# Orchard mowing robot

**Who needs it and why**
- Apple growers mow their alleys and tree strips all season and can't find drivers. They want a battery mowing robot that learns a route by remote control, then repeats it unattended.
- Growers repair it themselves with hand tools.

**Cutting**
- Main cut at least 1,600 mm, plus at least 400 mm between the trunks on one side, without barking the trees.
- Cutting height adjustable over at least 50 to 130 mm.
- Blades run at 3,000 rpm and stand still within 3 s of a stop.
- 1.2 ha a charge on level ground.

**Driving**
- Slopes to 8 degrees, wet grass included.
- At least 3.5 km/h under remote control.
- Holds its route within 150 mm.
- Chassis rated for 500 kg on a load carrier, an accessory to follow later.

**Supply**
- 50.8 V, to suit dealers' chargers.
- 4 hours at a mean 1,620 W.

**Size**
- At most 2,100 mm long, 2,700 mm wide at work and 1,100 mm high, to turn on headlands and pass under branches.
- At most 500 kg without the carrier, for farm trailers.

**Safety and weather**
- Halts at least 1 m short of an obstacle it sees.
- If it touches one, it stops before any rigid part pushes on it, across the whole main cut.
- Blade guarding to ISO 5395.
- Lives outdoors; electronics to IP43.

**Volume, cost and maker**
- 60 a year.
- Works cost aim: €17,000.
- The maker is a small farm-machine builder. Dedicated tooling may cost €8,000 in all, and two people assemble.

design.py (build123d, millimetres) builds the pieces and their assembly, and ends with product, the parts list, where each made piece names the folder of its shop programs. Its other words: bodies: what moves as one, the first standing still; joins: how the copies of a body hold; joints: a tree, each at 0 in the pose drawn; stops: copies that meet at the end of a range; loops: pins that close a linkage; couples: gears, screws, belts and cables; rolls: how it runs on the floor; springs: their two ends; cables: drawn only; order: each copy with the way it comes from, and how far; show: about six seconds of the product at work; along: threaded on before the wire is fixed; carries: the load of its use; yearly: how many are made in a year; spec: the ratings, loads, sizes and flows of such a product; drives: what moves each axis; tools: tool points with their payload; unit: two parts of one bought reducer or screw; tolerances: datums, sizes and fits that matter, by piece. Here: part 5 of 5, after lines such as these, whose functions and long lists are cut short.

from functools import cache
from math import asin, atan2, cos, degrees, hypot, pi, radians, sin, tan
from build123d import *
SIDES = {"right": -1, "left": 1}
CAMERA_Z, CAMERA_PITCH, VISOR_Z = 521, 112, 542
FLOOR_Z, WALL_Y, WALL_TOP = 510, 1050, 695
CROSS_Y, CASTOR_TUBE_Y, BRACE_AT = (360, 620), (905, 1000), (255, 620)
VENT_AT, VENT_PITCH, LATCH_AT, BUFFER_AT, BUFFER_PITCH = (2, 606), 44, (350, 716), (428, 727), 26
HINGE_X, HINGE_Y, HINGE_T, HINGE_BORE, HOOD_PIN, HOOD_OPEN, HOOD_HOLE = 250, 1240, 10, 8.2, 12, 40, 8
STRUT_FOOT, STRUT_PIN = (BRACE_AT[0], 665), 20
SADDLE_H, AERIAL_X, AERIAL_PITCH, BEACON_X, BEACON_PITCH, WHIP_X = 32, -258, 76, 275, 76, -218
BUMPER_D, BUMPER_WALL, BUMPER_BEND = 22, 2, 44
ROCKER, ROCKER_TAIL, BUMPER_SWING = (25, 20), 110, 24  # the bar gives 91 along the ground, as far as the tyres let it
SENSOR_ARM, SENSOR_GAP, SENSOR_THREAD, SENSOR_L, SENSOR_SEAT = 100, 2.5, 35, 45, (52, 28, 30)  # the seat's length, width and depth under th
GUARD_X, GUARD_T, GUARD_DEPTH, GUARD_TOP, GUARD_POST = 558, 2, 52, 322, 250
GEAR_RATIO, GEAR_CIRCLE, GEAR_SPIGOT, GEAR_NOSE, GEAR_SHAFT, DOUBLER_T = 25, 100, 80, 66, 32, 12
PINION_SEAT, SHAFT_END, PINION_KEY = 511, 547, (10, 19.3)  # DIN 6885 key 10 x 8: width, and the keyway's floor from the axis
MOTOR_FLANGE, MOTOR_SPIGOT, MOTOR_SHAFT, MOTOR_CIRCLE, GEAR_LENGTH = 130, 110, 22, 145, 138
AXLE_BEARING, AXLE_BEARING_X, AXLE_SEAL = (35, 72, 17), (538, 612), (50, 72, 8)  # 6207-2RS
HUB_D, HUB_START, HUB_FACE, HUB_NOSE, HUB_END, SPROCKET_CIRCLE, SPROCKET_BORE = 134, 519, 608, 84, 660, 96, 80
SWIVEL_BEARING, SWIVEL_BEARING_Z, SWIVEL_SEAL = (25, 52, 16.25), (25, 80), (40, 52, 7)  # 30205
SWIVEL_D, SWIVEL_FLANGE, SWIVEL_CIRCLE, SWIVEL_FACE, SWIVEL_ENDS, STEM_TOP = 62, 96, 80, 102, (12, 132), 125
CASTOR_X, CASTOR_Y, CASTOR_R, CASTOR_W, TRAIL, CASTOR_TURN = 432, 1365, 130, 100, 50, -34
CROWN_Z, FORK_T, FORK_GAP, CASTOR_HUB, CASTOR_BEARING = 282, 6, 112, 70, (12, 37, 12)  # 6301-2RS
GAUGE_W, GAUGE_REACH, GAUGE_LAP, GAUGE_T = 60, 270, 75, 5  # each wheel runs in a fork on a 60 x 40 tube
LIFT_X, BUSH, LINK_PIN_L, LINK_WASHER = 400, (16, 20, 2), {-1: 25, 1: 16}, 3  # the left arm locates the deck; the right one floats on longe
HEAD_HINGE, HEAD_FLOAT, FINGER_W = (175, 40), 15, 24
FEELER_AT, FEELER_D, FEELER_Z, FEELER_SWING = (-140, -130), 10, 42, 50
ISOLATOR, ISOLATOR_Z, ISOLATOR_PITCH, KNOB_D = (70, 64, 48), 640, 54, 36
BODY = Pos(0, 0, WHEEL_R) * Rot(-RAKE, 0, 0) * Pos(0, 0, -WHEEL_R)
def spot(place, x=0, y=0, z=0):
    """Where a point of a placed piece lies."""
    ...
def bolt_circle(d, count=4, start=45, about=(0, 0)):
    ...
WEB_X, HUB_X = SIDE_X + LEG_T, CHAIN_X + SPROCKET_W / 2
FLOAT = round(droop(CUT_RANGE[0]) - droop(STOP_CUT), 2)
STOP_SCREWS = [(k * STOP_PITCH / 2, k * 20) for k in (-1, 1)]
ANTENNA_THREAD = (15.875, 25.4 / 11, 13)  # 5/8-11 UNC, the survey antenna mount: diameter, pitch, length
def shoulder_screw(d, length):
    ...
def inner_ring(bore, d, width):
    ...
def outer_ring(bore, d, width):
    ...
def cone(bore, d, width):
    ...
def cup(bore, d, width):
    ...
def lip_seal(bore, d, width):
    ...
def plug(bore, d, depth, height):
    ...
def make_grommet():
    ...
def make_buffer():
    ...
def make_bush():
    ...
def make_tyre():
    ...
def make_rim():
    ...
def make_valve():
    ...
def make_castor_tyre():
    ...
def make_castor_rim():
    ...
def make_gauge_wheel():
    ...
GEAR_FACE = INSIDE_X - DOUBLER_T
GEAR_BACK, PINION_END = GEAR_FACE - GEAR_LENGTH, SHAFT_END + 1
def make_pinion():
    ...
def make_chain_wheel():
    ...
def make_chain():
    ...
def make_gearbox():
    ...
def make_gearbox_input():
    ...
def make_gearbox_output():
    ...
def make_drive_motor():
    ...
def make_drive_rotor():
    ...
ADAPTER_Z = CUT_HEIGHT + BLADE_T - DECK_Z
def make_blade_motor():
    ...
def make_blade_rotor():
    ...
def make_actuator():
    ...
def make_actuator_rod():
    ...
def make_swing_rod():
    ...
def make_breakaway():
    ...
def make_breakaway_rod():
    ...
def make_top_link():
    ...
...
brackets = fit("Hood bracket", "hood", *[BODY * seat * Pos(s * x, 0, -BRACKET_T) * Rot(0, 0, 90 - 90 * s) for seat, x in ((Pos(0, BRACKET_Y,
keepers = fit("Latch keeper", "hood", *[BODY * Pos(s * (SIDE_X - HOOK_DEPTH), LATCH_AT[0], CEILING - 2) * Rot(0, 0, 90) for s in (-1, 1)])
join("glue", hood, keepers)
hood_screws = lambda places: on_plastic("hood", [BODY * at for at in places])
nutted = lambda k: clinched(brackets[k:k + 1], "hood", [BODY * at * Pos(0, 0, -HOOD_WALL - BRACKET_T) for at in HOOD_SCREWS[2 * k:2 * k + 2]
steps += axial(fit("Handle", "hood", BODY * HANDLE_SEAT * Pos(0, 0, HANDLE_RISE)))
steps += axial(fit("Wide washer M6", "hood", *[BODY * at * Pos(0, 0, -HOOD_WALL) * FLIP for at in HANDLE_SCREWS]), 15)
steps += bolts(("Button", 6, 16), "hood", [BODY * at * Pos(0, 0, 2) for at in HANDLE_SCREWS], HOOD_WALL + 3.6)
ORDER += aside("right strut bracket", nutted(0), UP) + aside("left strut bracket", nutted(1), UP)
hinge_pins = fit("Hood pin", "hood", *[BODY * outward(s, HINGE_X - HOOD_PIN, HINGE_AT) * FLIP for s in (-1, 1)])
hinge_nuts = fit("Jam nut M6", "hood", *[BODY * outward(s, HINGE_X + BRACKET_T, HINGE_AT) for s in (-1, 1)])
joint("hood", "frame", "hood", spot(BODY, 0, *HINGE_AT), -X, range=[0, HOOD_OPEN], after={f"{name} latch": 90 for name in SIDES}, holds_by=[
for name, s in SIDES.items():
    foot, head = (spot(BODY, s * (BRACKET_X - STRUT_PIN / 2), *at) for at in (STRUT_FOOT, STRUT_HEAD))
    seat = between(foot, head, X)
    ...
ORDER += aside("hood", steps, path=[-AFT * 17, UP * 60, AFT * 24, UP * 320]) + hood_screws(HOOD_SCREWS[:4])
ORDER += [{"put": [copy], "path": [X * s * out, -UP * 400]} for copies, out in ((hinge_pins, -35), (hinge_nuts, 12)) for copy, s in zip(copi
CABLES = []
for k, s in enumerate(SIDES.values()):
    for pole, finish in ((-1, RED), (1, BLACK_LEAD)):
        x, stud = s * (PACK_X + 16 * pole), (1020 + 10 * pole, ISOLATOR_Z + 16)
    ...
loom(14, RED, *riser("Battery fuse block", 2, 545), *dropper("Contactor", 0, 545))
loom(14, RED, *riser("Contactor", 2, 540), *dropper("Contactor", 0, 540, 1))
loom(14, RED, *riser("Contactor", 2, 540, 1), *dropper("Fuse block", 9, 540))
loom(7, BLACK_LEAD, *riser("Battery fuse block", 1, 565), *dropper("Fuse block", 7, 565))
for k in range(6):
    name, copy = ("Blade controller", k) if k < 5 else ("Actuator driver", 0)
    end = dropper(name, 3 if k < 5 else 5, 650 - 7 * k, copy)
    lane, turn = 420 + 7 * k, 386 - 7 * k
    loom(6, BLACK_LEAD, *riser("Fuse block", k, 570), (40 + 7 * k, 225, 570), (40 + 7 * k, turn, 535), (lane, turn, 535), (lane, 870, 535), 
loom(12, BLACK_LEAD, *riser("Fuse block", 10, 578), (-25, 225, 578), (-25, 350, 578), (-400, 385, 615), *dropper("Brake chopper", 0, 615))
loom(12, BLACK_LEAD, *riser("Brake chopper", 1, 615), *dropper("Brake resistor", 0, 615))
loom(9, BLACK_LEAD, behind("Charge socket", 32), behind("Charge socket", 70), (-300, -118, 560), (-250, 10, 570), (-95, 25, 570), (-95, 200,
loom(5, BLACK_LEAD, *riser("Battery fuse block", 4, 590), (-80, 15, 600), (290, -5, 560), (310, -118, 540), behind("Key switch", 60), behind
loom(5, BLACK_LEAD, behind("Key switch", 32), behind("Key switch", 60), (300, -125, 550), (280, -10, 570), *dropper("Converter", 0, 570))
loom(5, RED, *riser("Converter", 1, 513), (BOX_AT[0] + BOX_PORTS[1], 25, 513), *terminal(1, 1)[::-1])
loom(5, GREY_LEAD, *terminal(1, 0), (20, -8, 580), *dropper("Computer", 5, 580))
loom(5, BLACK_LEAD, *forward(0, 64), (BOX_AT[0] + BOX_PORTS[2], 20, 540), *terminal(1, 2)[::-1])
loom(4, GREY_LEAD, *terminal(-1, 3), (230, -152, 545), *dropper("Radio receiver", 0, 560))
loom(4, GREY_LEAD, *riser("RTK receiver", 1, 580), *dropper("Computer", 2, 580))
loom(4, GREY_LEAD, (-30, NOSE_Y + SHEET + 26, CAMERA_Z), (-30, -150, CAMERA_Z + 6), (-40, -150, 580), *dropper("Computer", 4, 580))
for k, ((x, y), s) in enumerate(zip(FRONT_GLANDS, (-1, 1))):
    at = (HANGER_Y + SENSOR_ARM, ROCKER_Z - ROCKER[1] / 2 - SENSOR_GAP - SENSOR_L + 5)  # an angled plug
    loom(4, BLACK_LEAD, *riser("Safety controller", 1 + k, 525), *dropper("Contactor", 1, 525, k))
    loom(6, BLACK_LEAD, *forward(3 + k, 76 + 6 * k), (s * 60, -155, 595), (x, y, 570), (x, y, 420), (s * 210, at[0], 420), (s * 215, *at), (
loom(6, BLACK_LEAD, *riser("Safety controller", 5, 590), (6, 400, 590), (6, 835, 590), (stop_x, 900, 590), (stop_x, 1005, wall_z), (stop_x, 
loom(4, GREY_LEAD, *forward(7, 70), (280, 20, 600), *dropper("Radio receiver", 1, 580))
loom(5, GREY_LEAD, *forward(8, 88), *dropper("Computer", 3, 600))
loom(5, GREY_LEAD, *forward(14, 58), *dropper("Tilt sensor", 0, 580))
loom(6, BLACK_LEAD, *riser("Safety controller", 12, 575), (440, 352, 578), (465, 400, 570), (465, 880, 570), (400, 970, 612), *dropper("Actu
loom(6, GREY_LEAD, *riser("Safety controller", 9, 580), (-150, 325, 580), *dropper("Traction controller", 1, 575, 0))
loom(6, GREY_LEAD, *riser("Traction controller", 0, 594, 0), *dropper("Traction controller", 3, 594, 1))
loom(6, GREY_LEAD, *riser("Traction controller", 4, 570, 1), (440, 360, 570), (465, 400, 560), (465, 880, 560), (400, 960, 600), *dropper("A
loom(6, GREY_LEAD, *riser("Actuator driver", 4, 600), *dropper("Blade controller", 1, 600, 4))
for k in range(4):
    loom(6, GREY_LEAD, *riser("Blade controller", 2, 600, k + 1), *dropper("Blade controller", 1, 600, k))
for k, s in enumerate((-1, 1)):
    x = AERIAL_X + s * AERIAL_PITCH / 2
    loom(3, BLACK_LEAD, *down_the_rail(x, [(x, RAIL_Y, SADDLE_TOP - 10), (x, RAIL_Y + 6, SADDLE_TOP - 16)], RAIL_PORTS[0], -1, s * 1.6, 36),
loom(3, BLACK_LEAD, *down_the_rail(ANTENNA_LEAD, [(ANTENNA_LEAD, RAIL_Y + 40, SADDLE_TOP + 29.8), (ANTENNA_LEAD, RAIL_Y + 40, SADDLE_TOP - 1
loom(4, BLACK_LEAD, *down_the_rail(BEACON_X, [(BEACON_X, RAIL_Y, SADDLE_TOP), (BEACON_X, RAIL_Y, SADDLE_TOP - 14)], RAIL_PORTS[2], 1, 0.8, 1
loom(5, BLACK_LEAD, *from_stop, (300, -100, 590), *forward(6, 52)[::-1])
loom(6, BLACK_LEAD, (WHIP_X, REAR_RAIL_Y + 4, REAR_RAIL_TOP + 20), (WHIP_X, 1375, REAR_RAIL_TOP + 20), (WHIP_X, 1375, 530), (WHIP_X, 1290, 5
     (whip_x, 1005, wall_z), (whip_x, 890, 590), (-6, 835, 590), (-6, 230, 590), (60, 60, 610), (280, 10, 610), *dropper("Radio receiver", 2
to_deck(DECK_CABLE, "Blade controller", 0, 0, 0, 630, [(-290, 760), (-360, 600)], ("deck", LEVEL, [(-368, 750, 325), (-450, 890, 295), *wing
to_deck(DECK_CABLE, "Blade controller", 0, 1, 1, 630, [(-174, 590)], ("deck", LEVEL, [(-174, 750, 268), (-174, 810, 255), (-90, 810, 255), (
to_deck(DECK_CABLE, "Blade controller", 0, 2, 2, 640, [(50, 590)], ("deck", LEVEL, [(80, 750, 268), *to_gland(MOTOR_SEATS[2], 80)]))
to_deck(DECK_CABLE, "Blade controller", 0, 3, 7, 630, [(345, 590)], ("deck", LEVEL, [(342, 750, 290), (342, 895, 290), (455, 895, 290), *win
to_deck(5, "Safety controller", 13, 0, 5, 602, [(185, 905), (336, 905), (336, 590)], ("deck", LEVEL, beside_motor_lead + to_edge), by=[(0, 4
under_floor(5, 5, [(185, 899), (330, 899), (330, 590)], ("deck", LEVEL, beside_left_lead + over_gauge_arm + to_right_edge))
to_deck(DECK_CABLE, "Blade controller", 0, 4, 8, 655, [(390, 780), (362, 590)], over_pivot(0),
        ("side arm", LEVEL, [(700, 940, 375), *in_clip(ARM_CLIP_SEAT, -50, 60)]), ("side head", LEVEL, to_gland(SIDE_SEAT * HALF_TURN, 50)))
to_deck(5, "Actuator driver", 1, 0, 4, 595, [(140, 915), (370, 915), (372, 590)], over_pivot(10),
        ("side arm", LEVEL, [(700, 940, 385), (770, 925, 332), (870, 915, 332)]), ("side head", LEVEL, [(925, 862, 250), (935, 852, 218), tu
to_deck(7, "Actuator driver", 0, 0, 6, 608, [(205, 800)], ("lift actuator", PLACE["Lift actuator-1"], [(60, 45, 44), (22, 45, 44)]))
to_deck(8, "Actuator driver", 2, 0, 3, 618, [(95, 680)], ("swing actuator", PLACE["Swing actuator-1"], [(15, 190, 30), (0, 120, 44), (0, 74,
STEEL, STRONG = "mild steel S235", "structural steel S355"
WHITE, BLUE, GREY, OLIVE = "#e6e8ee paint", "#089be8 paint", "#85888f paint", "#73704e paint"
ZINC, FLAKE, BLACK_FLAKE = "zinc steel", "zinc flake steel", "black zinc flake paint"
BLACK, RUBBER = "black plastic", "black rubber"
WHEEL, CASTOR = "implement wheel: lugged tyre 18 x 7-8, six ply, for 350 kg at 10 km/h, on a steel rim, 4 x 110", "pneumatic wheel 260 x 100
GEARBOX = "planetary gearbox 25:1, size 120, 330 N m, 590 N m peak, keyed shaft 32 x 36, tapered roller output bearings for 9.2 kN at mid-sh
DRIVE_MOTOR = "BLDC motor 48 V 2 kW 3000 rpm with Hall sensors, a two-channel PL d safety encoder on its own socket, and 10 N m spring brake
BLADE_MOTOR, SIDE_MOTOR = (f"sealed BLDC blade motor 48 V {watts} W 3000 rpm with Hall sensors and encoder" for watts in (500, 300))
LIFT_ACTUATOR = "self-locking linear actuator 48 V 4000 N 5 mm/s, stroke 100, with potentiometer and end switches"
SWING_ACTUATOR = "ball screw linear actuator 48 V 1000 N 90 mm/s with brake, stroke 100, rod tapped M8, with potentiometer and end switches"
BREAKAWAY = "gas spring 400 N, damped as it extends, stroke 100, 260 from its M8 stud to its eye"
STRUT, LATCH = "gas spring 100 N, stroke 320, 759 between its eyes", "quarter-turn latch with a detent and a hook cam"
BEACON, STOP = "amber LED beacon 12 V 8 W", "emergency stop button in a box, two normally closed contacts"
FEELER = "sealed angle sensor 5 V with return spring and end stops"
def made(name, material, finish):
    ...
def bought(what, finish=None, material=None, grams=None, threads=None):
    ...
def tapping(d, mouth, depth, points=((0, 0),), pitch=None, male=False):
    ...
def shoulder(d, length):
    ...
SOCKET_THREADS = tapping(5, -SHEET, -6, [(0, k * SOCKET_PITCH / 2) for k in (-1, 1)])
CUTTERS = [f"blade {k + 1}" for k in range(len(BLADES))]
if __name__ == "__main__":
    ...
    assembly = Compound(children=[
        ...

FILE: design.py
        *[at * shoulder_screw(10, 40) for at in AT["Clevis pin"]],  # Clevis pin
        *[at * shoulder_screw(10, 25) for at in AT["Eye pin, thread lock"]],  # Eye pin, thread lock
        *[at * shoulder_screw(16, LINK_PIN_L[1]) for at in AT["Link pin"]],  # Link pin
        *[at * shoulder_screw(16, LINK_PIN_L[-1]) for at in AT["Long link pin"]],  # Long link pin
        *[at * shoulder_screw(16, 40) for at in AT["Top link pin"]],  # Top link pin
        *[at * shoulder_screw(16, GAUGE_W + 2 * GAUGE_T) for at in AT["Gauge pin"]],  # Gauge pin
        *[at * shoulder_screw(8, HOOD_PIN) for at in AT["Hood pin"]],  # Hood pin
        *[at * shoulder_screw(8, STRUT_PIN) for at in AT["Strut pin"]],  # Strut pin
        *[at * inner_ring(*AXLE_BEARING) for at in AT["Axle bearing inner ring"]],  # Axle bearing inner ring
        *[at * outer_ring(*AXLE_BEARING) for at in AT["Axle bearing outer ring"]],  # Axle bearing outer ring
        *[at * cone(*SWIVEL_BEARING) for at in AT["Swivel bearing inner ring"]],  # Swivel bearing inner ring
        *[at * cup(*SWIVEL_BEARING) for at in AT["Swivel bearing outer ring"]],  # Swivel bearing outer ring
        *[at * inner_ring(*CASTOR_BEARING) for at in AT["Castor bearing inner ring"]],  # Castor bearing inner ring
        *[at * outer_ring(*CASTOR_BEARING) for at in AT["Castor bearing outer ring"]],  # Castor bearing outer ring
        *[at * lip_seal(*AXLE_SEAL) for at in AT["Hub seal"]],  # Hub seal
        *[at * lip_seal(*SWIVEL_SEAL) for at in AT["Swivel seal"]],  # Swivel seal
        *[at * plug(AXLE_BEARING[1], HUB_NOSE - 4, 6, 3) for at in AT["Hub cap"]],  # Hub cap
        *[at * plug(SWIVEL_BEARING[1], SWIVEL_D, 6, 4) for at in AT["Swivel cap"]],  # Swivel cap
        *[at * plug(BUMPER_D - 2 * BUMPER_WALL, BUMPER_D, 10, 5) for at in AT["Tube plug"]],  # Tube plug
        *[at * make_grommet() for at in AT["Grommet"]],  # Grommet
        *[at * make_bush() for at in AT["Link bush"]],  # Link bush
        *[at * make_top_link() for at in AT["Top link"]],  # Top link
        *[at * make_rim() for at in AT["Rim"]],  # Rim
        *[at * make_tyre() for at in AT["Tyre"]],  # Tyre
        *[at * make_valve() for at in AT["Valve"]],  # Valve
        *[at * make_castor_rim() for at in AT["Castor rim"]],  # Castor rim
        *[at * make_castor_tyre() for at in AT["Castor tyre"]],  # Castor tyre
        *[at * make_gauge_wheel() for at in AT["Gauge wheel"]],  # Gauge wheel
        *[at * make_pinion() for at in AT["Pinion"]],  # Pinion
        *[at * make_chain_wheel() for at in AT["Chain wheel"]],  # Chain wheel
        *[at * make_chain() for at in AT["Chain"]],  # Chain
        *[at * make_gearbox() for at in AT["Gearbox"]],  # Gearbox
        *[at * make_gearbox_input() for at in AT["Gearbox input"]],  # Gearbox input
        *[at * make_gearbox_output() for at in AT["Gearbox output"]],  # Gearbox output
        *[at * make_drive_motor() for at in AT["Drive motor"]],  # Drive motor
        *[at * make_drive_rotor() for at in AT["Drive motor rotor"]],  # Drive motor rotor
        *[at * make_blade_motor() for at in AT["Blade motor"]],  # Blade motor
        *[at * make_blade_rotor() for at in AT["Blade motor rotor"]],  # Blade motor rotor
        *[at * make_blade_motor() for at in AT["Side motor"]],  # Side motor
        *[at * make_blade_rotor() for at in AT["Side motor rotor"]],  # Side motor rotor
        *[at * make_actuator() for at in AT["Lift actuator"]],  # Lift actuator
        *[at * make_actuator_rod() for at in AT["Lift actuator rod"]],  # Lift actuator rod
        *[at * make_actuator() for at in AT["Swing actuator"]],  # Swing actuator
        *[at * make_swing_rod() for at in AT["Swing actuator rod"]],  # Swing actuator rod
        *[at * make_breakaway() for at in AT["Breakaway spring"]],  # Breakaway spring
        *[at * make_breakaway_rod() for at in AT["Breakaway spring rod"]],  # Breakaway spring rod
        *[at * make_strut() for at in AT["Gas strut"]],  # Gas strut
        *[at * make_strut_rod() for at in AT["Gas strut rod"]],  # Gas strut rod
        *[at * make_latch() for at in AT["Latch"]],  # Latch
        *[at * make_latch_cam() for at in AT["Latch cam"]],  # Latch cam
        *[at * make_left_latch_cam() for at in AT["Left latch cam"]],  # Left latch cam
        *[at * make_latch_bezel() for at in AT["Latch bezel"]],  # Latch bezel
        *[at * make_hood_buffer() for at in AT["Hood buffer"]],  # Hood buffer
        *[at * make_buffer() for at in AT["Buffer"]],  # Buffer
        *[at * make_vent() for at in AT["Vent"]],  # Vent
        *[at * make_guard_post() for at in AT["Guard post"]],  # Guard post
        *[at * make_charge_socket() for at in AT["Charge socket"]],  # Charge socket
        *[at * make_key_switch() for at in AT["Key switch"]],  # Key switch
        *[at * make_camera() for at in AT["Camera"]],  # Camera
        *[at * make_aerial() for at in AT["Aerial"]],  # Aerial
        *[at * make_whip() for at in AT["Whip aerial"]],  # Whip aerial
        *[at * make_gnss_antenna() for at in AT["GNSS antenna"]],  # GNSS antenna
        *[at * make_beacon() for at in AT["Beacon"]],  # Beacon
        *[at * make_beacon_lens() for at in AT["Beacon lens"]],  # Beacon lens
        *[at * make_stop_box() for at in AT["Stop box"]],  # Stop box
        *[at * make_stop_button() for at in AT["Stop button"]],  # Stop button
        *[at * make_bumper_switch() for at in AT["Bumper switch"]],  # Bumper switch
        *[at * make_feeler_sensor() for at in AT["Feeler sensor"]],  # Feeler sensor
        *[at * make_feeler_hub() for at in AT["Feeler hub"]],  # Feeler hub
        *[at * make_pack() for at in AT["Battery pack"]],  # Battery pack
        *[at * boxed_unit("Computer") for at in AT["Computer"]],  # Computer
        *[at * boxed_unit("RTK receiver") for at in AT["RTK receiver"]],  # RTK receiver
        *[at * boxed_unit("Radio receiver") for at in AT["Radio receiver"]],  # Radio receiver
        *[at * boxed_unit("Converter") for at in AT["Converter"]],  # Converter
        *[at * boxed_unit("Fuse block") for at in AT["Fuse block"]],  # Fuse block
        *[at * boxed_unit("Contactor") for at in AT["Contactor"]],  # Contactor
        *[at * boxed_unit("Battery fuse block") for at in AT["Battery fuse block"]],  # Battery fuse block
        *[at * boxed_unit("Safety controller") for at in AT["Safety controller"]],  # Safety controller
        *[at * boxed_unit("Tilt sensor") for at in AT["Tilt sensor"]],  # Tilt sensor
        *[at * boxed_unit("Traction controller") for at in AT["Traction controller"]],  # Traction controller
        *[at * boxed_unit("Blade controller") for at in AT["Blade controller"]],  # Blade controller

        *[at * boxed_unit("Actuator driver") for at in AT["Actuator driver"]],  # Actuator driver
        *[at * boxed_unit("Brake chopper") for at in AT["Brake chopper"]],  # Brake chopper
        *[at * boxed_unit("Brake resistor") for at in AT["Brake resistor"]],  # Brake resistor
    ])

product = {
    "name": "Autonomous orchard mowing robot",
    "yearly": 60,
    "pieces": {
        "Side plate": made("Side plate", STEEL, WHITE),
        "Gear doubler": made("Gear doubler", STEEL, WHITE),
        "Jack lug": made("Jack lug", STEEL, WHITE),
        "Corner plate": made("Corner plate", STEEL, WHITE),
        "Cross tube": made("Cross tube", STEEL, WHITE),
        "Castor pad": made("Castor pad", STEEL, WHITE),
        "Motor tray": made("Motor tray", STEEL, WHITE),
        "Front floor": made("Front floor", STEEL, WHITE),
        "Main floor": made("Main floor", STEEL, WHITE),
        "Tie-down pocket": made("Tie-down pocket", STEEL, WHITE),
        "Anchor lug": made("Anchor lug", STEEL, WHITE),
        "Top link lug": made("Top link lug", STEEL, WHITE),
        "Bumper lug": made("Bumper lug", STEEL, WHITE),
        "Switch seat": made("Switch seat", STEEL, WHITE),
        "Strut lug": made("Strut lug", STEEL, WHITE),
        "Hinge arm": made("Hinge arm", STEEL, WHITE),
        "Rear rail": made("Rear rail", STEEL, WHITE),
        "Rear saddle": made("Rear saddle", STEEL, WHITE),
        "Axle pad": made("Axle pad", STEEL, WHITE),
        "Guard tab": made("Guard tab", STEEL, WHITE),
        "Fascia": made("Fascia", STEEL, WHITE),
        "Right fascia corner": made("Right fascia corner", STEEL, WHITE),
        "Left fascia corner": made("Left fascia corner", STEEL, WHITE),
        "Visor": made("Visor", STEEL, WHITE),
        "Front rail": made("Front rail", STEEL, WHITE),
        "Rail flange": made("Rail flange", STEEL, WHITE),
        "Aerial saddle": made("Aerial saddle", STEEL, WHITE),
        "Antenna saddle": made("Antenna saddle", STEEL, WHITE),
        "Beacon saddle": made("Beacon saddle", STEEL, WHITE),
        "Stop bracket": made("Stop bracket", STEEL, WHITE),
        "Antenna stud": made("Antenna stud", STEEL, WHITE),
        "Handle": made("Handle", STEEL, WHITE),
        "Leg": made("Leg", STRONG, WHITE),
        "Leg toe": made("Leg toe", STEEL, WHITE),
        "Right fork half": made("Right fork half", STRONG, WHITE),
        "Left fork half": made("Left fork half", STRONG, WHITE),
        "Castor arm": made("Castor arm", STRONG, OLIVE),
        "Castor cheek": made("Castor cheek", STRONG, OLIVE),
        "End washer": made("End washer", STRONG, "black paint"),
        "Bumper bar": made("Bumper bar", STRONG, ZINC),
        "Bumper hanger": made("Bumper hanger", STRONG, ZINC),
        "Bumper sleeve": made("Bumper sleeve", STEEL, ZINC),
        "Chain guard": made("Chain guard", STEEL, BLUE),
        "Hub shroud": made("Hub shroud", STEEL, BLUE),
        "Leg cap": made("Leg cap", "ASA", "#089be8 plastic"),
        "Hood": made("Hood", "ASA", "#089be8 plastic"),
        "Deck plate": made("Deck plate", STRONG, GREY),
        "Right wing": made("Right wing", STRONG, GREY),
        "Left wing": made("Left wing", STRONG, GREY),
        "Wing skid": made("Wing skid", STEEL, GREY),
        "Right wing skid": made("Right wing skid", STEEL, GREY),
        "Wing end": made("Wing end", STRONG, GREY),
        "Deck rib": made("Deck rib", STRONG, GREY),
        "Gauge arm": made("Gauge arm", STEEL, GREY),
        "Gauge cheek": made("Gauge cheek", STRONG, GREY),
        "Deck skirt": made("Deck skirt", STEEL, GREY),
        "Deck beam": made("Deck beam", STEEL, GREY),
        "Deck tower": made("Deck tower", STRONG, GREY),
        "Buffer seat": made("Buffer seat", STEEL, GREY),
        "Swing base": made("Swing base", STEEL, GREY),
        "Actuator post": made("Actuator post", STEEL, GREY),
        "Stop post": made("Stop post", STEEL, GREY),
        "Stop gusset": made("Stop gusset", STEEL, GREY),
        "Swing arm": made("Swing arm", STEEL, GREY),
        "Swing cheek": made("Swing cheek", STEEL, GREY),
        "Head cheek": made("Head cheek", STEEL, GREY),
        "Side guard": made("Side guard", STEEL, GREY),
        "Guard ring": made("Guard ring", STEEL, GREY),
        "Skid": made("Skid", STEEL, GREY),
        "Lift hanger": made("Lift hanger", STRONG, WHITE),
        "Lift link": made("Lift link", STRONG, OLIVE),
        "Torsion tube": made("Torsion tube", STEEL, OLIVE),
        "Lift crank": made("Lift crank", STEEL, OLIVE),
        "Lift lever": made("Lift lever", STEEL, GREY),
        "Deck hanger": made("Deck hanger", STEEL, OLIVE),
        "Pinion washer": made("Pinion washer", STEEL, ZINC),
        "Leg yoke": made("Leg yoke", STEEL, ZINC),
        "Axle spacer": made("Axle spacer", STEEL, ZINC),
        "Inner spacer": made("Inner spacer", STEEL, ZINC),
        "Outer spacer": made("Outer spacer", STEEL, ZINC),
        "Flap strip": made("Flap strip", STEEL, ZINC),
        "Feeler": made("Feeler", STEEL, ZINC),
        "Bumper tab": made("Bumper tab", STEEL, ZINC),
        "Rocker": made("Rocker", STEEL, ZINC),
        "Pack strap": made("Pack strap", STEEL, ZINC),
        "Hood bracket": made("Hood bracket", STEEL, ZINC),
        "Latch keeper": made("Latch keeper", STEEL, ZINC),
        "Stub axle": made("Stub axle", "alloy steel 42CrMo4", ZINC),
        "Hub": made("Hub", "steel C45", ZINC),
        "Swivel stem": made("Swivel stem", STRONG, WHITE),
        "Swivel housing": made("Swivel housing", "steel C45", ZINC),
        "Blade adapter": made("Blade adapter", "steel C45", ZINC),
        "Blade": made("Blade", "wear steel 450 HB", "#a3947c paint"),
        "Debris flap": made("Debris flap", "rubber NR", "black rubber"),
        "Strap pad": made("Strap pad", "foam", "black rubber"),
        "Bumper spring": made("Bumper spring", "spring steel", ZINC),
        "Heat plate": made("Heat plate", "aluminium 5052-H32", "aluminium"),
        "Board box": made("Board box", "PA12", "dark grey plastic"),
        "Board lid": made("Board lid", "aluminium 5052-H32", "aluminium"),
        "Interface board": made("Interface board", "FR4", "green plastic"),
        "Cap screw M5x10, nylon patch": bought("ISO4762 M5x10", FLAKE),
        "Cap screw M6x12, thread lock": bought("ISO4762 M6x12", FLAKE),
        "Cap screw M6x20, thread lock": bought("ISO4762 M6x20", FLAKE),
        "Cap screw M8x16, thread lock": bought("ISO4762 M8x16", FLAKE),
        "Cap screw M8x20, thread lock": bought("ISO4762 M8x20", FLAKE),
        "Cap screw M8x22": bought("ISO4762 M8x22", FLAKE),
        "Cap screw M8x25, thread lock": bought("ISO4762 M8x25", FLAKE),
        "Cap screw M8x40, thread lock": bought("ISO4762 M8x40", FLAKE),
        "Cap screw M10x16, thread lock": bought("ISO4762 M10x16", FLAKE),
        "Cap screw M10x20, thread lock": bought("ISO4762 M10x20", FLAKE),
        "Cap screw M10x25, thread lock": bought("ISO4762 M10x25", FLAKE),
        "Cap screw M10x35, thread lock": bought("ISO4762 M10x35", FLAKE),
        "Cap screw M10x45": bought("ISO4762 M10x45", FLAKE),
        "Cap screw M12x25, thread lock": bought("ISO4762 M12x25", FLAKE),
        "Cap screw M12x35, thread lock": bought("ISO4762 M12x35", FLAKE),
        "Cap screw M12x45, thread lock": bought("ISO4762 M12x45", FLAKE),
        "Cap screw M12x140": bought("ISO4762 M12x140", FLAKE),
        "Cap screw M16x40, thread lock": bought("ISO4762 M16x40", FLAKE),
        "Button screw M4x10, thread lock": bought("ISO7380 M4x10", BLACK_FLAKE),
        "Button screw M5x8, thread lock": bought("ISO7380 M5x8", BLACK_FLAKE),
        "Button screw M6x10, thread lock": bought("ISO7380 M6x10", BLACK_FLAKE),
        "Button screw M6x16, nylon patch": bought("ISO7380 M6x16", BLACK_FLAKE),
        "Button screw M8x10, thread lock": bought("ISO7380 M8x10", BLACK_FLAKE),
        "Button screw M8x20": bought("ISO7380 M8x20", BLACK_FLAKE),
        "Lock nut M6": bought("ISO7040 M6"),
        "Lock nut M8": bought("ISO7040 M8"),
        "Lock nut M10": bought("ISO7040 M10"),
        "Lock nut M12": bought("ISO7040 M12"),
        "Lock nut M20": bought("ISO7040 M20"),
        "Washer M12": bought("ISO7089 M12"),
        "Washer M16": bought("ISO7089 M16"),
        "Shim": bought("thrust washer 10 x 20 x 1", "bronze", "phosphor bronze"),
        "Nut M12, thread lock": bought("ISO4032 M12"),
        "Jam nut M6": bought("ISO4035 M6"),
        "Jam nut M8": bought("ISO4035 M8"),
        "Jam nut M10": bought("ISO4035 M10"),
        "Weld nut M12": bought("hexagon weld nut DIN 929 M12", WHITE, "mild steel S235", threads=tapping(12, 0, 10)),
        "Aerial nut": bought("ISO4035 M12x1"),
        "Switch nut": bought("ISO4035 M12x1"),
        "Clinch nut M6": bought("CLINCH M6"),
        "Cable gland M20": bought("split cable gland M20 x 1.5 for a 6 mm lead with its plug on", BLACK, "PA6", threads=tapping(20, 0, -10, pitch=1.5, male=True)),
        "Bulkhead connector": bought("sealed hybrid bulkhead connector M20 x 1.5, three power and nine signal poles, 80 V 30 A, with two keyed plugs for cables to 13", BLACK, "PA6", 70, tapping(20, 0, -10, pitch=1.5, male=True)),
        "Gland nut M20": bought("lock nut for a cable gland M20 x 1.5", BLACK, "PA6", threads=tapping(20, 0, 5, pitch=1.5)),
        "Cable clip": bought("rubber-lined P-clip for a 12 cable, 8.4 hole", ZINC, "steel", 9),
        "Side seal": bought("edge trim for 2 to 4 mm sheet with a D-section EPDM sponge 12 x 10, cut to length", RUBBER, "foam"),
        "Rear seal": bought("edge trim for 2 to 4 mm sheet with a D-section EPDM sponge 12 x 10, cut to length", RUBBER, "foam"),
        "Fender": bought("EPDM fender strip 50 x 16, cut to length", RUBBER, "rubber EPDM"),
        "Safety edge": bought("pressure-sensitive safety edge 30 x 30, PL d, IP67, four-wire lead, on a self-adhesive rail, made to length with two mitres", RUBBER, "rubber EPDM", 250),
        "Right safety edge": bought("pressure-sensitive safety edge 30 x 25, PL d, IP67, four-wire lead, on a self-adhesive rail, made to length with one mitre", RUBBER, "rubber EPDM", 220),
        "Wide washer M6": bought("wide washer ISO 7093, 6.4 x 18 x 1.6", BLACK_FLAKE, "steel"),
        "Cable bush": bought("slit push-in cable grommet for a 12 hole", RUBBER, "rubber EPDM"),
        "Box grommet": bought("slit lay-in cable grommet for a 12 x 14 notch in a 3 mm wall", RUBBER, "TPE"),
        "Isolator": bought("two-pole panel battery isolator switch 80 V 300 A", "#c0281e plastic", "PA6 V0", 380, tapping(5, 0, -10, [(k * ISOLATOR_PITCH / 2, 0) for k in (-1, 1)])),
        "Washer M20": bought("ISO7089 M20"),
        "Wide washer M10": bought("wide washer ISO 7093, 10.5 x 30 x 2.5", ZINC, "steel"),
        "Set screw M6x8, thread lock": bought("ISO4026 M6x8", FLAKE),
        "Tapping screw": bought("TAPPING 2.9x9.5"),
        "Clevis pin": shoulder(10, 40),
        "Eye pin, thread lock": shoulder(10, 25),
        "Link pin": shoulder(16, LINK_PIN_L[1]),
        "Long link pin": shoulder(16, LINK_PIN_L[-1]),
        "Top link pin": shoulder(16, 40),
        "Gauge pin": shoulder(16, GAUGE_W + 2 * GAUGE_T),
        "Hood pin": shoulder(8, HOOD_PIN),
        "Strut pin": shoulder(8, STRUT_PIN),
        "Axle bearing inner ring": bought("deep groove ball bearing 6207-2RS, 35 x 72 x 17", "steel", "bearing steel 100Cr6"),
        "Axle bearing outer ring": bought("deep groove ball bearing 6207-2RS, 35 x 72 x 17", "steel", "bearing steel 100Cr6"),
        "Swivel bearing inner ring": bought("tapered roller bearing 30205, 25 x 52 x 16.25", "steel", "bearing steel 100Cr6"),
        "Swivel bearing outer ring": bought("tapered roller bearing 30205, 25 x 52 x 16.25", "steel", "bearing steel 100Cr6"),
        "Castor bearing inner ring": bought("deep groove ball bearing 6301-2RS, 12 x 37 x 12", "steel", "bearing steel 100Cr6"),
        "Castor bearing outer ring": bought("deep groove ball bearing 6301-2RS, 12 x 37 x 12", "steel", "bearing steel 100Cr6"),
        "Hub seal": bought("shaft seal DIN 3760 50 x 72 x 8", RUBBER, "rubber NBR"),
        "Swivel seal": bought("shaft seal DIN 3760 40 x 52 x 7", RUBBER, "rubber NBR"),
        "Hub cap": bought("ribbed sealing cap for a 72 bore", "grey plastic", "TPE"),
        "Swivel cap": bought("ribbed sealing cap for a 52 bore", "light grey plastic", "TPE"),
        "Tube plug": bought("ribbed plug for 22 x 2 tube", "light grey plastic", "TPE"),
        "Grommet": bought("slit grommet for a 16 hole in 3 mm sheet", RUBBER, "rubber EPDM"),
        "Link bush": bought("flanged sintered bronze bush 16 x 20 x 12, flange 24 x 2", "bronze", "sintered bronze"),
        "Top link": bought("adjustable top link, 380 to 480 between its 16 ball eyes, M16 left and right hand, with lock nut; it levels the deck", ZINC, "steel", 1100),
        "Rim": bought(WHEEL, "#c4c7cf paint", "steel", 3000),
        "Tyre": bought(WHEEL, RUBBER, "rubber NR", 5200),
        "Valve": bought(WHEEL, RUBBER, "rubber EPDM", 10),
        "Castor rim": bought(CASTOR, "#c4c7cf paint", "steel", 1100),
        "Castor tyre": bought(CASTOR, RUBBER, "rubber NR", 1500),
        "Gauge wheel": bought("anti-scalp wheel 125 x 44, hub 58 long, 16 bore", BLACK, "PA6", 380),
        "Pinion": bought("duplex sprocket 10B-2, 13 teeth, hardened, on a 46 x 37 hub, 32 bore with keyway", "steel", "steel C45"),
        "Chain wheel": bought("duplex plate sprocket 10B-2, 28 teeth, 80 bore, six holes", "steel", "steel C45"),
        "Chain": bought("duplex roller chain 10B-2, 62 links with joining link, 44.5 kN", "blackened steel", "steel", 1820),
        "Gearbox": bought(GEARBOX, "steel", "steel", 6300, tapping(10, GEAR_FACE, -20, bolt_circle(GEAR_CIRCLE)) + tapping(8, GEAR_BACK, 18, bolt_circle(MOTOR_CIRCLE))),
        "Gearbox input": bought(GEARBOX, "steel", "steel", 400),
        "Gearbox output": bought(GEARBOX, "steel", "steel", 2800, tapping(10, SHAFT_END, -22)),
        "Drive motor": bought(DRIVE_MOTOR, "black paint", "aluminium", 8500),
        "Drive motor rotor": bought(DRIVE_MOTOR, "steel", "steel", 3500),
        "Blade motor": bought(BLADE_MOTOR, "aluminium", "aluminium", 2400),
        "Blade motor rotor": bought(BLADE_MOTOR, "steel", "steel", 950, tapping(10, ADAPTER_Z + 2, 22)),
        "Side motor": bought(SIDE_MOTOR, "aluminium", "aluminium", 2400),
        "Side motor rotor": bought(SIDE_MOTOR, "steel", "steel", 950, tapping(10, ADAPTER_Z + 2, 22)),
        "Lift actuator": bought(LIFT_ACTUATOR, "black paint", "aluminium", 1900),
        "Lift actuator rod": bought(LIFT_ACTUATOR, "stainless steel", "stainless steel 304", 450),
        "Swing actuator": bought(SWING_ACTUATOR, "black paint", "aluminium", 1900),
        "Swing actuator rod": bought(SWING_ACTUATOR, "stainless steel", "stainless steel 304", 450, tapping(8, 0, -14)),
        "Breakaway spring": bought(BREAKAWAY, "black paint", "steel", 170, tapping(8, 0, -10, male=True)),
        "Breakaway spring rod": bought(BREAKAWAY, "chrome", "steel", 150),
        "Gas strut": bought(STRUT, "black paint", "steel", 250),
        "Gas strut rod": bought(STRUT, "chrome", "steel", 160),
        "Latch": bought(LATCH, "chrome", "zinc", 45, tapping(22, 6, -6, pitch=1.5, male=True)),
        "Latch cam": bought(LATCH, "chrome", "zinc", 50),
        "Left latch cam": bought(LATCH, "chrome", "zinc", 50),
        "Latch bezel": bought("bezel nut M22 x 1.5 for a quarter-turn latch", "blackened steel", "zinc", 60, tapping(22, 0, 6, pitch=1.5)),
        "Hood buffer": bought("rubber buffer block 50 x 65 x 20 with two M6 inserts", RUBBER, "rubber EPDM", 70, tapping(6, 20, -20, [(k * BUFFER_PITCH / 2, 0) for k in (-1, 1)])),
        "Buffer": bought("polyurethane buffer 40 x 15, 90 Shore A, with a stud M8 x 10", RUBBER, "TPU", 45, tapping(8, 0, -10, male=True)),
        "Vent": bought("louvred vent with filter mat, 56 x 56", "#2a2f3a plastic", "PA6", 12),
        "Guard post": bought("hexagon spacer M6 male-female, 60 long", ZINC, "steel", 66, tapping(6, 0, -8, male=True) + tapping(6, GUARD_X - GUARD_T - WEB_X, -14)),
        "Charge socket": bought("panel charging socket, two poles, 60 V 40 A", BLACK, "PA6 V0", 60, SOCKET_THREADS),
        "Key switch": bought("panel key switch 60 V 10 A", BLACK, "PA6 V0", 70, SOCKET_THREADS),
        "Camera": bought("stereo depth camera, 90 degrees wide, USB, 5 V 3 W", "black paint", "aluminium", 120, tapping(4, 0, -10, [(k * CAMERA_PITCH / 2, 0) for k in (-1, 1)])),
        "Aerial": bought("LTE rod aerial, M12 x 1 base", BLACK, "ABS", 55, tapping(12, 0, -10, pitch=1, male=True)),
        "Whip aerial": bought("remote-control whip aerial, M12 x 1 base", BLACK, "stainless steel 304", 45, tapping(12, 0, -10, pitch=1, male=True)),
        "GNSS antenna": bought("survey GNSS antenna, 5/8-11 mount, TNC lead", "white plastic", "ASA", 400, tapping(ANTENNA_THREAD[0], 0, 22, pitch=ANTENNA_THREAD[1])),
        "Beacon": bought(BEACON, "#4a2418 plastic", "ABS", 220, tapping(5, 0, 10, [(0, k * BEACON_PITCH / 2) for k in (-1, 1)])),
        "Beacon lens": bought(BEACON, "#e8620c plastic", "PC", 130),
        "Stop box": bought(STOP, "yellow plastic", "PC", 130, tapping(5, 0, 10, STOP_SCREWS)),
        "Stop button": bought(STOP, "red plastic", "PC", 50),
        "Bumper switch": bought("flush inductive safety switch M12 x 1, 4 mm range, assured on to 3.2 and off from 6, 12 V, two safe outputs that are on at rest", "stainless steel", "stainless steel 304", 30, tapping(12, 0, SENSOR_THREAD, pitch=1, male=True)),
        "Feeler sensor": bought(FEELER, BLACK, "aluminium", 170),
        "Feeler hub": bought(FEELER, "stainless steel", "stainless steel 304", 110, tapping(6, FEELER_Z + 14, -9)),
        "Battery pack": bought("cased lithium-ion battery pack 50.8 V 75 Ah with protection board, thermistor and 150 A fuse", "stainless steel", "stainless steel 304", 34000),
        "Computer": bought("fanless industrial computer 12 V 35 W with CAN and LTE modem", "#3a3d42 paint", "aluminium", 1800),
        "RTK receiver": bought("RTK GNSS receiver 5 V 3 W with tilt sensor", "aluminium", "aluminium", 350),
        "Radio receiver": bought("remote-control receiver 12 V 1 W with two stop relays and two enabling relays", "aluminium", "aluminium", 250),
        "Converter": bought("isolated DC-DC converter 48 V to 12 V 150 W", "aluminium", "aluminium", 600),
        "Fuse block": bought("covered fuse block 80 V with 300 A plus and minus bus bars and nine fused ways", "black plastic", "PA6 V0", 650),
        "Contactor": bought("contactor 80 V 300 A with two main studs and a mirror contact, 12 V coil with economiser, and a switched precharge resistor", "black plastic", "PA6 V0", 700),
        "Battery fuse block": bought("covered fuse block 80 V with 300 A plus and minus bus bars and two fused ways", "black plastic", "PA6 V0", 500),
        "Safety controller": bought("mobile safety controller 12 V, two channels, PL d, with pulse-tested inputs, two safe encoder inputs for its speed monitor, and timed outputs", "yellow paint", "aluminium", 600),
        "Tilt sensor": bought("two-channel safety inclination sensor 12 V, PL d", BLACK, "PA6", 80),
        "Traction controller": bought("BLDC motor controller 48 V (72 V at most) 120 A peak, CAN, Hall inputs, brake output and two-channel safe stop input", "aluminium", "aluminium", 1700),
        "Blade controller": bought("BLDC motor controller 48 V (72 V at most) 30 A peak, fed from its own DC link, CAN, Hall inputs, and a two-channel stop input that brakes the motor when it goes dead", "aluminium", "aluminium", 450),
        "Actuator driver": bought("driver for two DC motors 48 V (72 V at most) 10 A, CAN, potentiometer inputs, brake output, and a two-channel safe torque off input that cuts both bridges and the brake coil", "aluminium", "aluminium", 400),
        "Brake chopper": bought("brake chopper for a 48 V bus, fed from the bus, switching at 62 V, 150 A", "aluminium", "aluminium", 600),
        "Brake resistor": bought("aluminium-cased braking resistor 0.5 ohm, 15 kJ a stop, IP65", "aluminium", "aluminium", 650),
    },
    "tolerances": {"Inner spacer": {"datums": [[7.5, 0, 0]], "features": [{"at": [7.5, 0, CASTOR_HUB - 2 * CASTOR_BEARING[2]], "place": 0.05}]}},
    "bodies": BODIES,

    "joins": JOINS,
    "joints": JOINTS,
    "loops": LOOPS,
    "stops": [
        {"joint": "bumper", "at": 0, "between": ["Rocker-1", "Clevis pin-5"]},
        {"joint": "bumper", "at": BUMPER_SWING, "between": ["Rocker-1", "Front floor-1"]},
        {"joint": "deck float", "at": 0, "between": lift_buffer + torsion},
        {"joint": "deck float", "at": FLOAT, "between": up_buffer + castor_tubes[:1]},
        {"joint": "breakaway", "at": 0, "between": breakaway},
        {"joint": "breakaway", "at": GIVE, "between": ["Swing cheek-1", *swing_buffer]},
        *[{"joint": "side float", "at": at, "between": ["Head cheek-1", "Swing arm-1"]} for at in (0, HEAD_FLOAT)],
        {"joint": "hood", "at": 0, "between": ["Hood-1", "Hood buffer-1"]},
    ],
    "couples": [
        *[{"follows": f"{name} pinion", "drive": f"{name} wheel", "between": [f"Pinion-{k}", f"Chain wheel-{k}"], "belt": f"Chain-{k}"} for k, name in enumerate(SIDES, 1)],
        *[{"follows": f"{name} rotor", "drive": f"{name} pinion", "ratio": GEAR_RATIO, "between": [f"Gearbox input-{k}", f"Gearbox output-{k}"], "unit": True} for k, name in enumerate(SIDES, 1)],
    ],
    "springs": SPRINGS,
    "rolls": {"along": [0, -1, 0], "wheels": [["right wheel", "Tyre-1"], ["left wheel", "Tyre-2"], ["right castor wheel", "Castor tyre-1"], ["left castor wheel", "Castor tyre-2"]]},
    "drives": [
        # 6.4 N m x 25 x 28 / 13, less 7% in gears and chain, which pulls 4.5 kN (9 at the peak); 49 rpm is 4.2 km/h
        *[{"joint": f"{name} wheel", "by": [f"Drive motor-{k}", f"Drive motor rotor-{k}"], "rated": 320, "peak": 640, "speed": 294, "brake": True} for k, name in enumerate(SIDES, 1)],
        *[{"joint": name, "by": [f"Blade motor-{k}", f"Blade motor rotor-{k}"], "rated": 1.6, "peak": 4, "speed": 18000} for k, name in enumerate(CUTTERS, 1)],
        {"joint": "side blade", "by": ["Side motor-1", "Side motor rotor-1"], "rated": 0.95, "peak": 2.5, "speed": 18000},
        {"joint": "deck lift", "by": ["Lift actuator-1", "Lift actuator rod-1"], "rated": 4000, "peak": 5000, "speed": 5, "brake": True},
        {"joint": "side swing", "by": ["Swing actuator-1", "Swing actuator rod-1"], "rated": 1000, "peak": 1300, "speed": 90, "brake": True},
    ],
    "tools": [{"on": "Cross tube-2", "at": spot(BODY, 0, CROSS_Y[1], FLOOR_Z), "payload_kg": 500}],
    "carries": [{"on": doublers + corner_plates, "newtons": 4900}],
    # 50.8 V, 150 Ah from two packs in parallel (150 A fuse in each): 25 mm2 to the isolator, 50 mm2 on to the battery fuse block, which is always live
    # behind the isolator: charge socket (40 A way) and key switch (10 A way). From it 50 mm2 through both contactors in series to the fuse block.
    # 50.8 V on the fuse block, 255 A in all: 2 traction controllers (70 A each, 2 x 10 mm2), 5 blade controllers (20 A each, 2 x 2.5 mm2), actuator driver (15 A, 2 x 2.5 mm2).
    # Its ninth way (100 A, 2 x 10 mm2) leads to the brake chopper, and that to its resistor: both lie on the drives' side of the contactors.
    # 12 V, 12.5 A from the converter, which the key switch feeds: interface board (7 A fuse), and through it computer, radio receiver, beacon and safety controller.
    # 5 V from the computer: camera and RTK receiver, by their data leads. 3.3 V on the interface board.
    # Each drive motor: phases (orange, 3 x 10 mm2) and Hall sensors and brake coil (grey) from its traction controller; its safety encoder has a lead of its own to the safety controller.
    # Each blade motor: one hybrid cable (3 x 2.5 mm2 and sensors) from its controller. Both actuators, their potentiometers, the swing actuator's brake and the feeler's sensor: actuator driver.
    # Safety controller, inputs of two channels each: both stop buttons, the radio's stop and enable, each wing's edge, and, with their own 12 V from it, each bumper switch, each encoder and the tilt sensor.
    # The board's relay gives it the computer's permit. It drives each contactor's coil and reads its mirror contact. Two stop lines run through the CAN cable to the traction controllers;
    # two more run in a cable of their own to the actuator driver, and on through the CAN cable to the blade controllers.
    # A stop drops all four: the actuators lose torque at once (the swing's brake closes within 20 of the head's arc, the lift locks itself), wheels and blades brake into the battery
    # (830 J a blade, at peak torque 1.3 s, the side blade 2.1 s), the spring brakes close, and both contactors open after 3 s.
    # Key off, or a lost 12 V, drops lines and contactors together. The blades then feed their controllers and brake just as fast, into the resistor.
    # It takes 7.7 kW at 62 V and 15 kJ; blades and wheels together give back 6.8 kW at the peak, and 5 kJ.
    # By the encoders and the tilt sensor, the safety controller holds driverless travel to 0.45 m/s, and to 0.25 m/s down more than 4 degrees; overspeed opens the contactors at once. 4 km/h needs the handset's enable held, with the blades off.
    # The tripped bumper still gives 84. On wet grass (friction 0.35, 40 ms to react, with or without the 500 kg) the robot stops in 60 on the level, 76 down 4 degrees, and 55 down 10 at the lower speed.
    # With only the bumper or an edge pressed it lets the robot back off at 0.2 m/s, blades and actuators off. A feeler that stays pressed with the arm folded halts the robot.
    # The camera sees the whole width of the cut, and the computer halts 1.5 m short of what stands in it.
    # CAN: interface board, computer, safety controller, traction controllers, actuator driver, blade controllers. Coax: aerials to the computer, GNSS antenna to the RTK receiver, whip to the radio.
    "cables": CABLES,
    "order": ORDER,
    "show": [
        {"move": {"deck lift": 0.8 * LIFT_RANGE[0], "deck float": 0, "right castor": -CASTOR_TURN, "left castor": -CASTOR_TURN, **{name: 720 for name in [*CUTTERS, "side blade"]}}, "seconds": 1.2},
        {"move": {"roll": 675, **{name: 2520 for name in [*CUTTERS, "side blade"]}}, "seconds": 1.5, "steady": True},
        {"move": {"roll": 1125, "feeler": 0.6 * FEELER_SWING, "side swing": SWING_STROKE[0], "breakaway": 0, **{name: 3720 for name in [*CUTTERS, "side blade"]}}, "seconds": 1, "steady": True},
        {"move": {"roll": 1665, "feeler": 0, "side swing": 0, "breakaway": 0, **{name: 5160 for name in [*CUTTERS, "side blade"]}}, "seconds": 1.2, "steady": True},
        {"move": {"deck lift": 0, "deck float": 0, "bumper": BUMPER_SWING}, "seconds": 1.2},
        {"move": {"bumper": 0}, "seconds": 0.4},
    ],
    # The bay under the hood is vented at the front; ip is that of the cased units in it
    "spec": {"size": [None, None, 975], "grams": 430000, "volts": 50.8, "watts": 1620, "run_hours": 4, "ip": 43, "use": "vehicle, outdoor", "rpm": 3000},
}
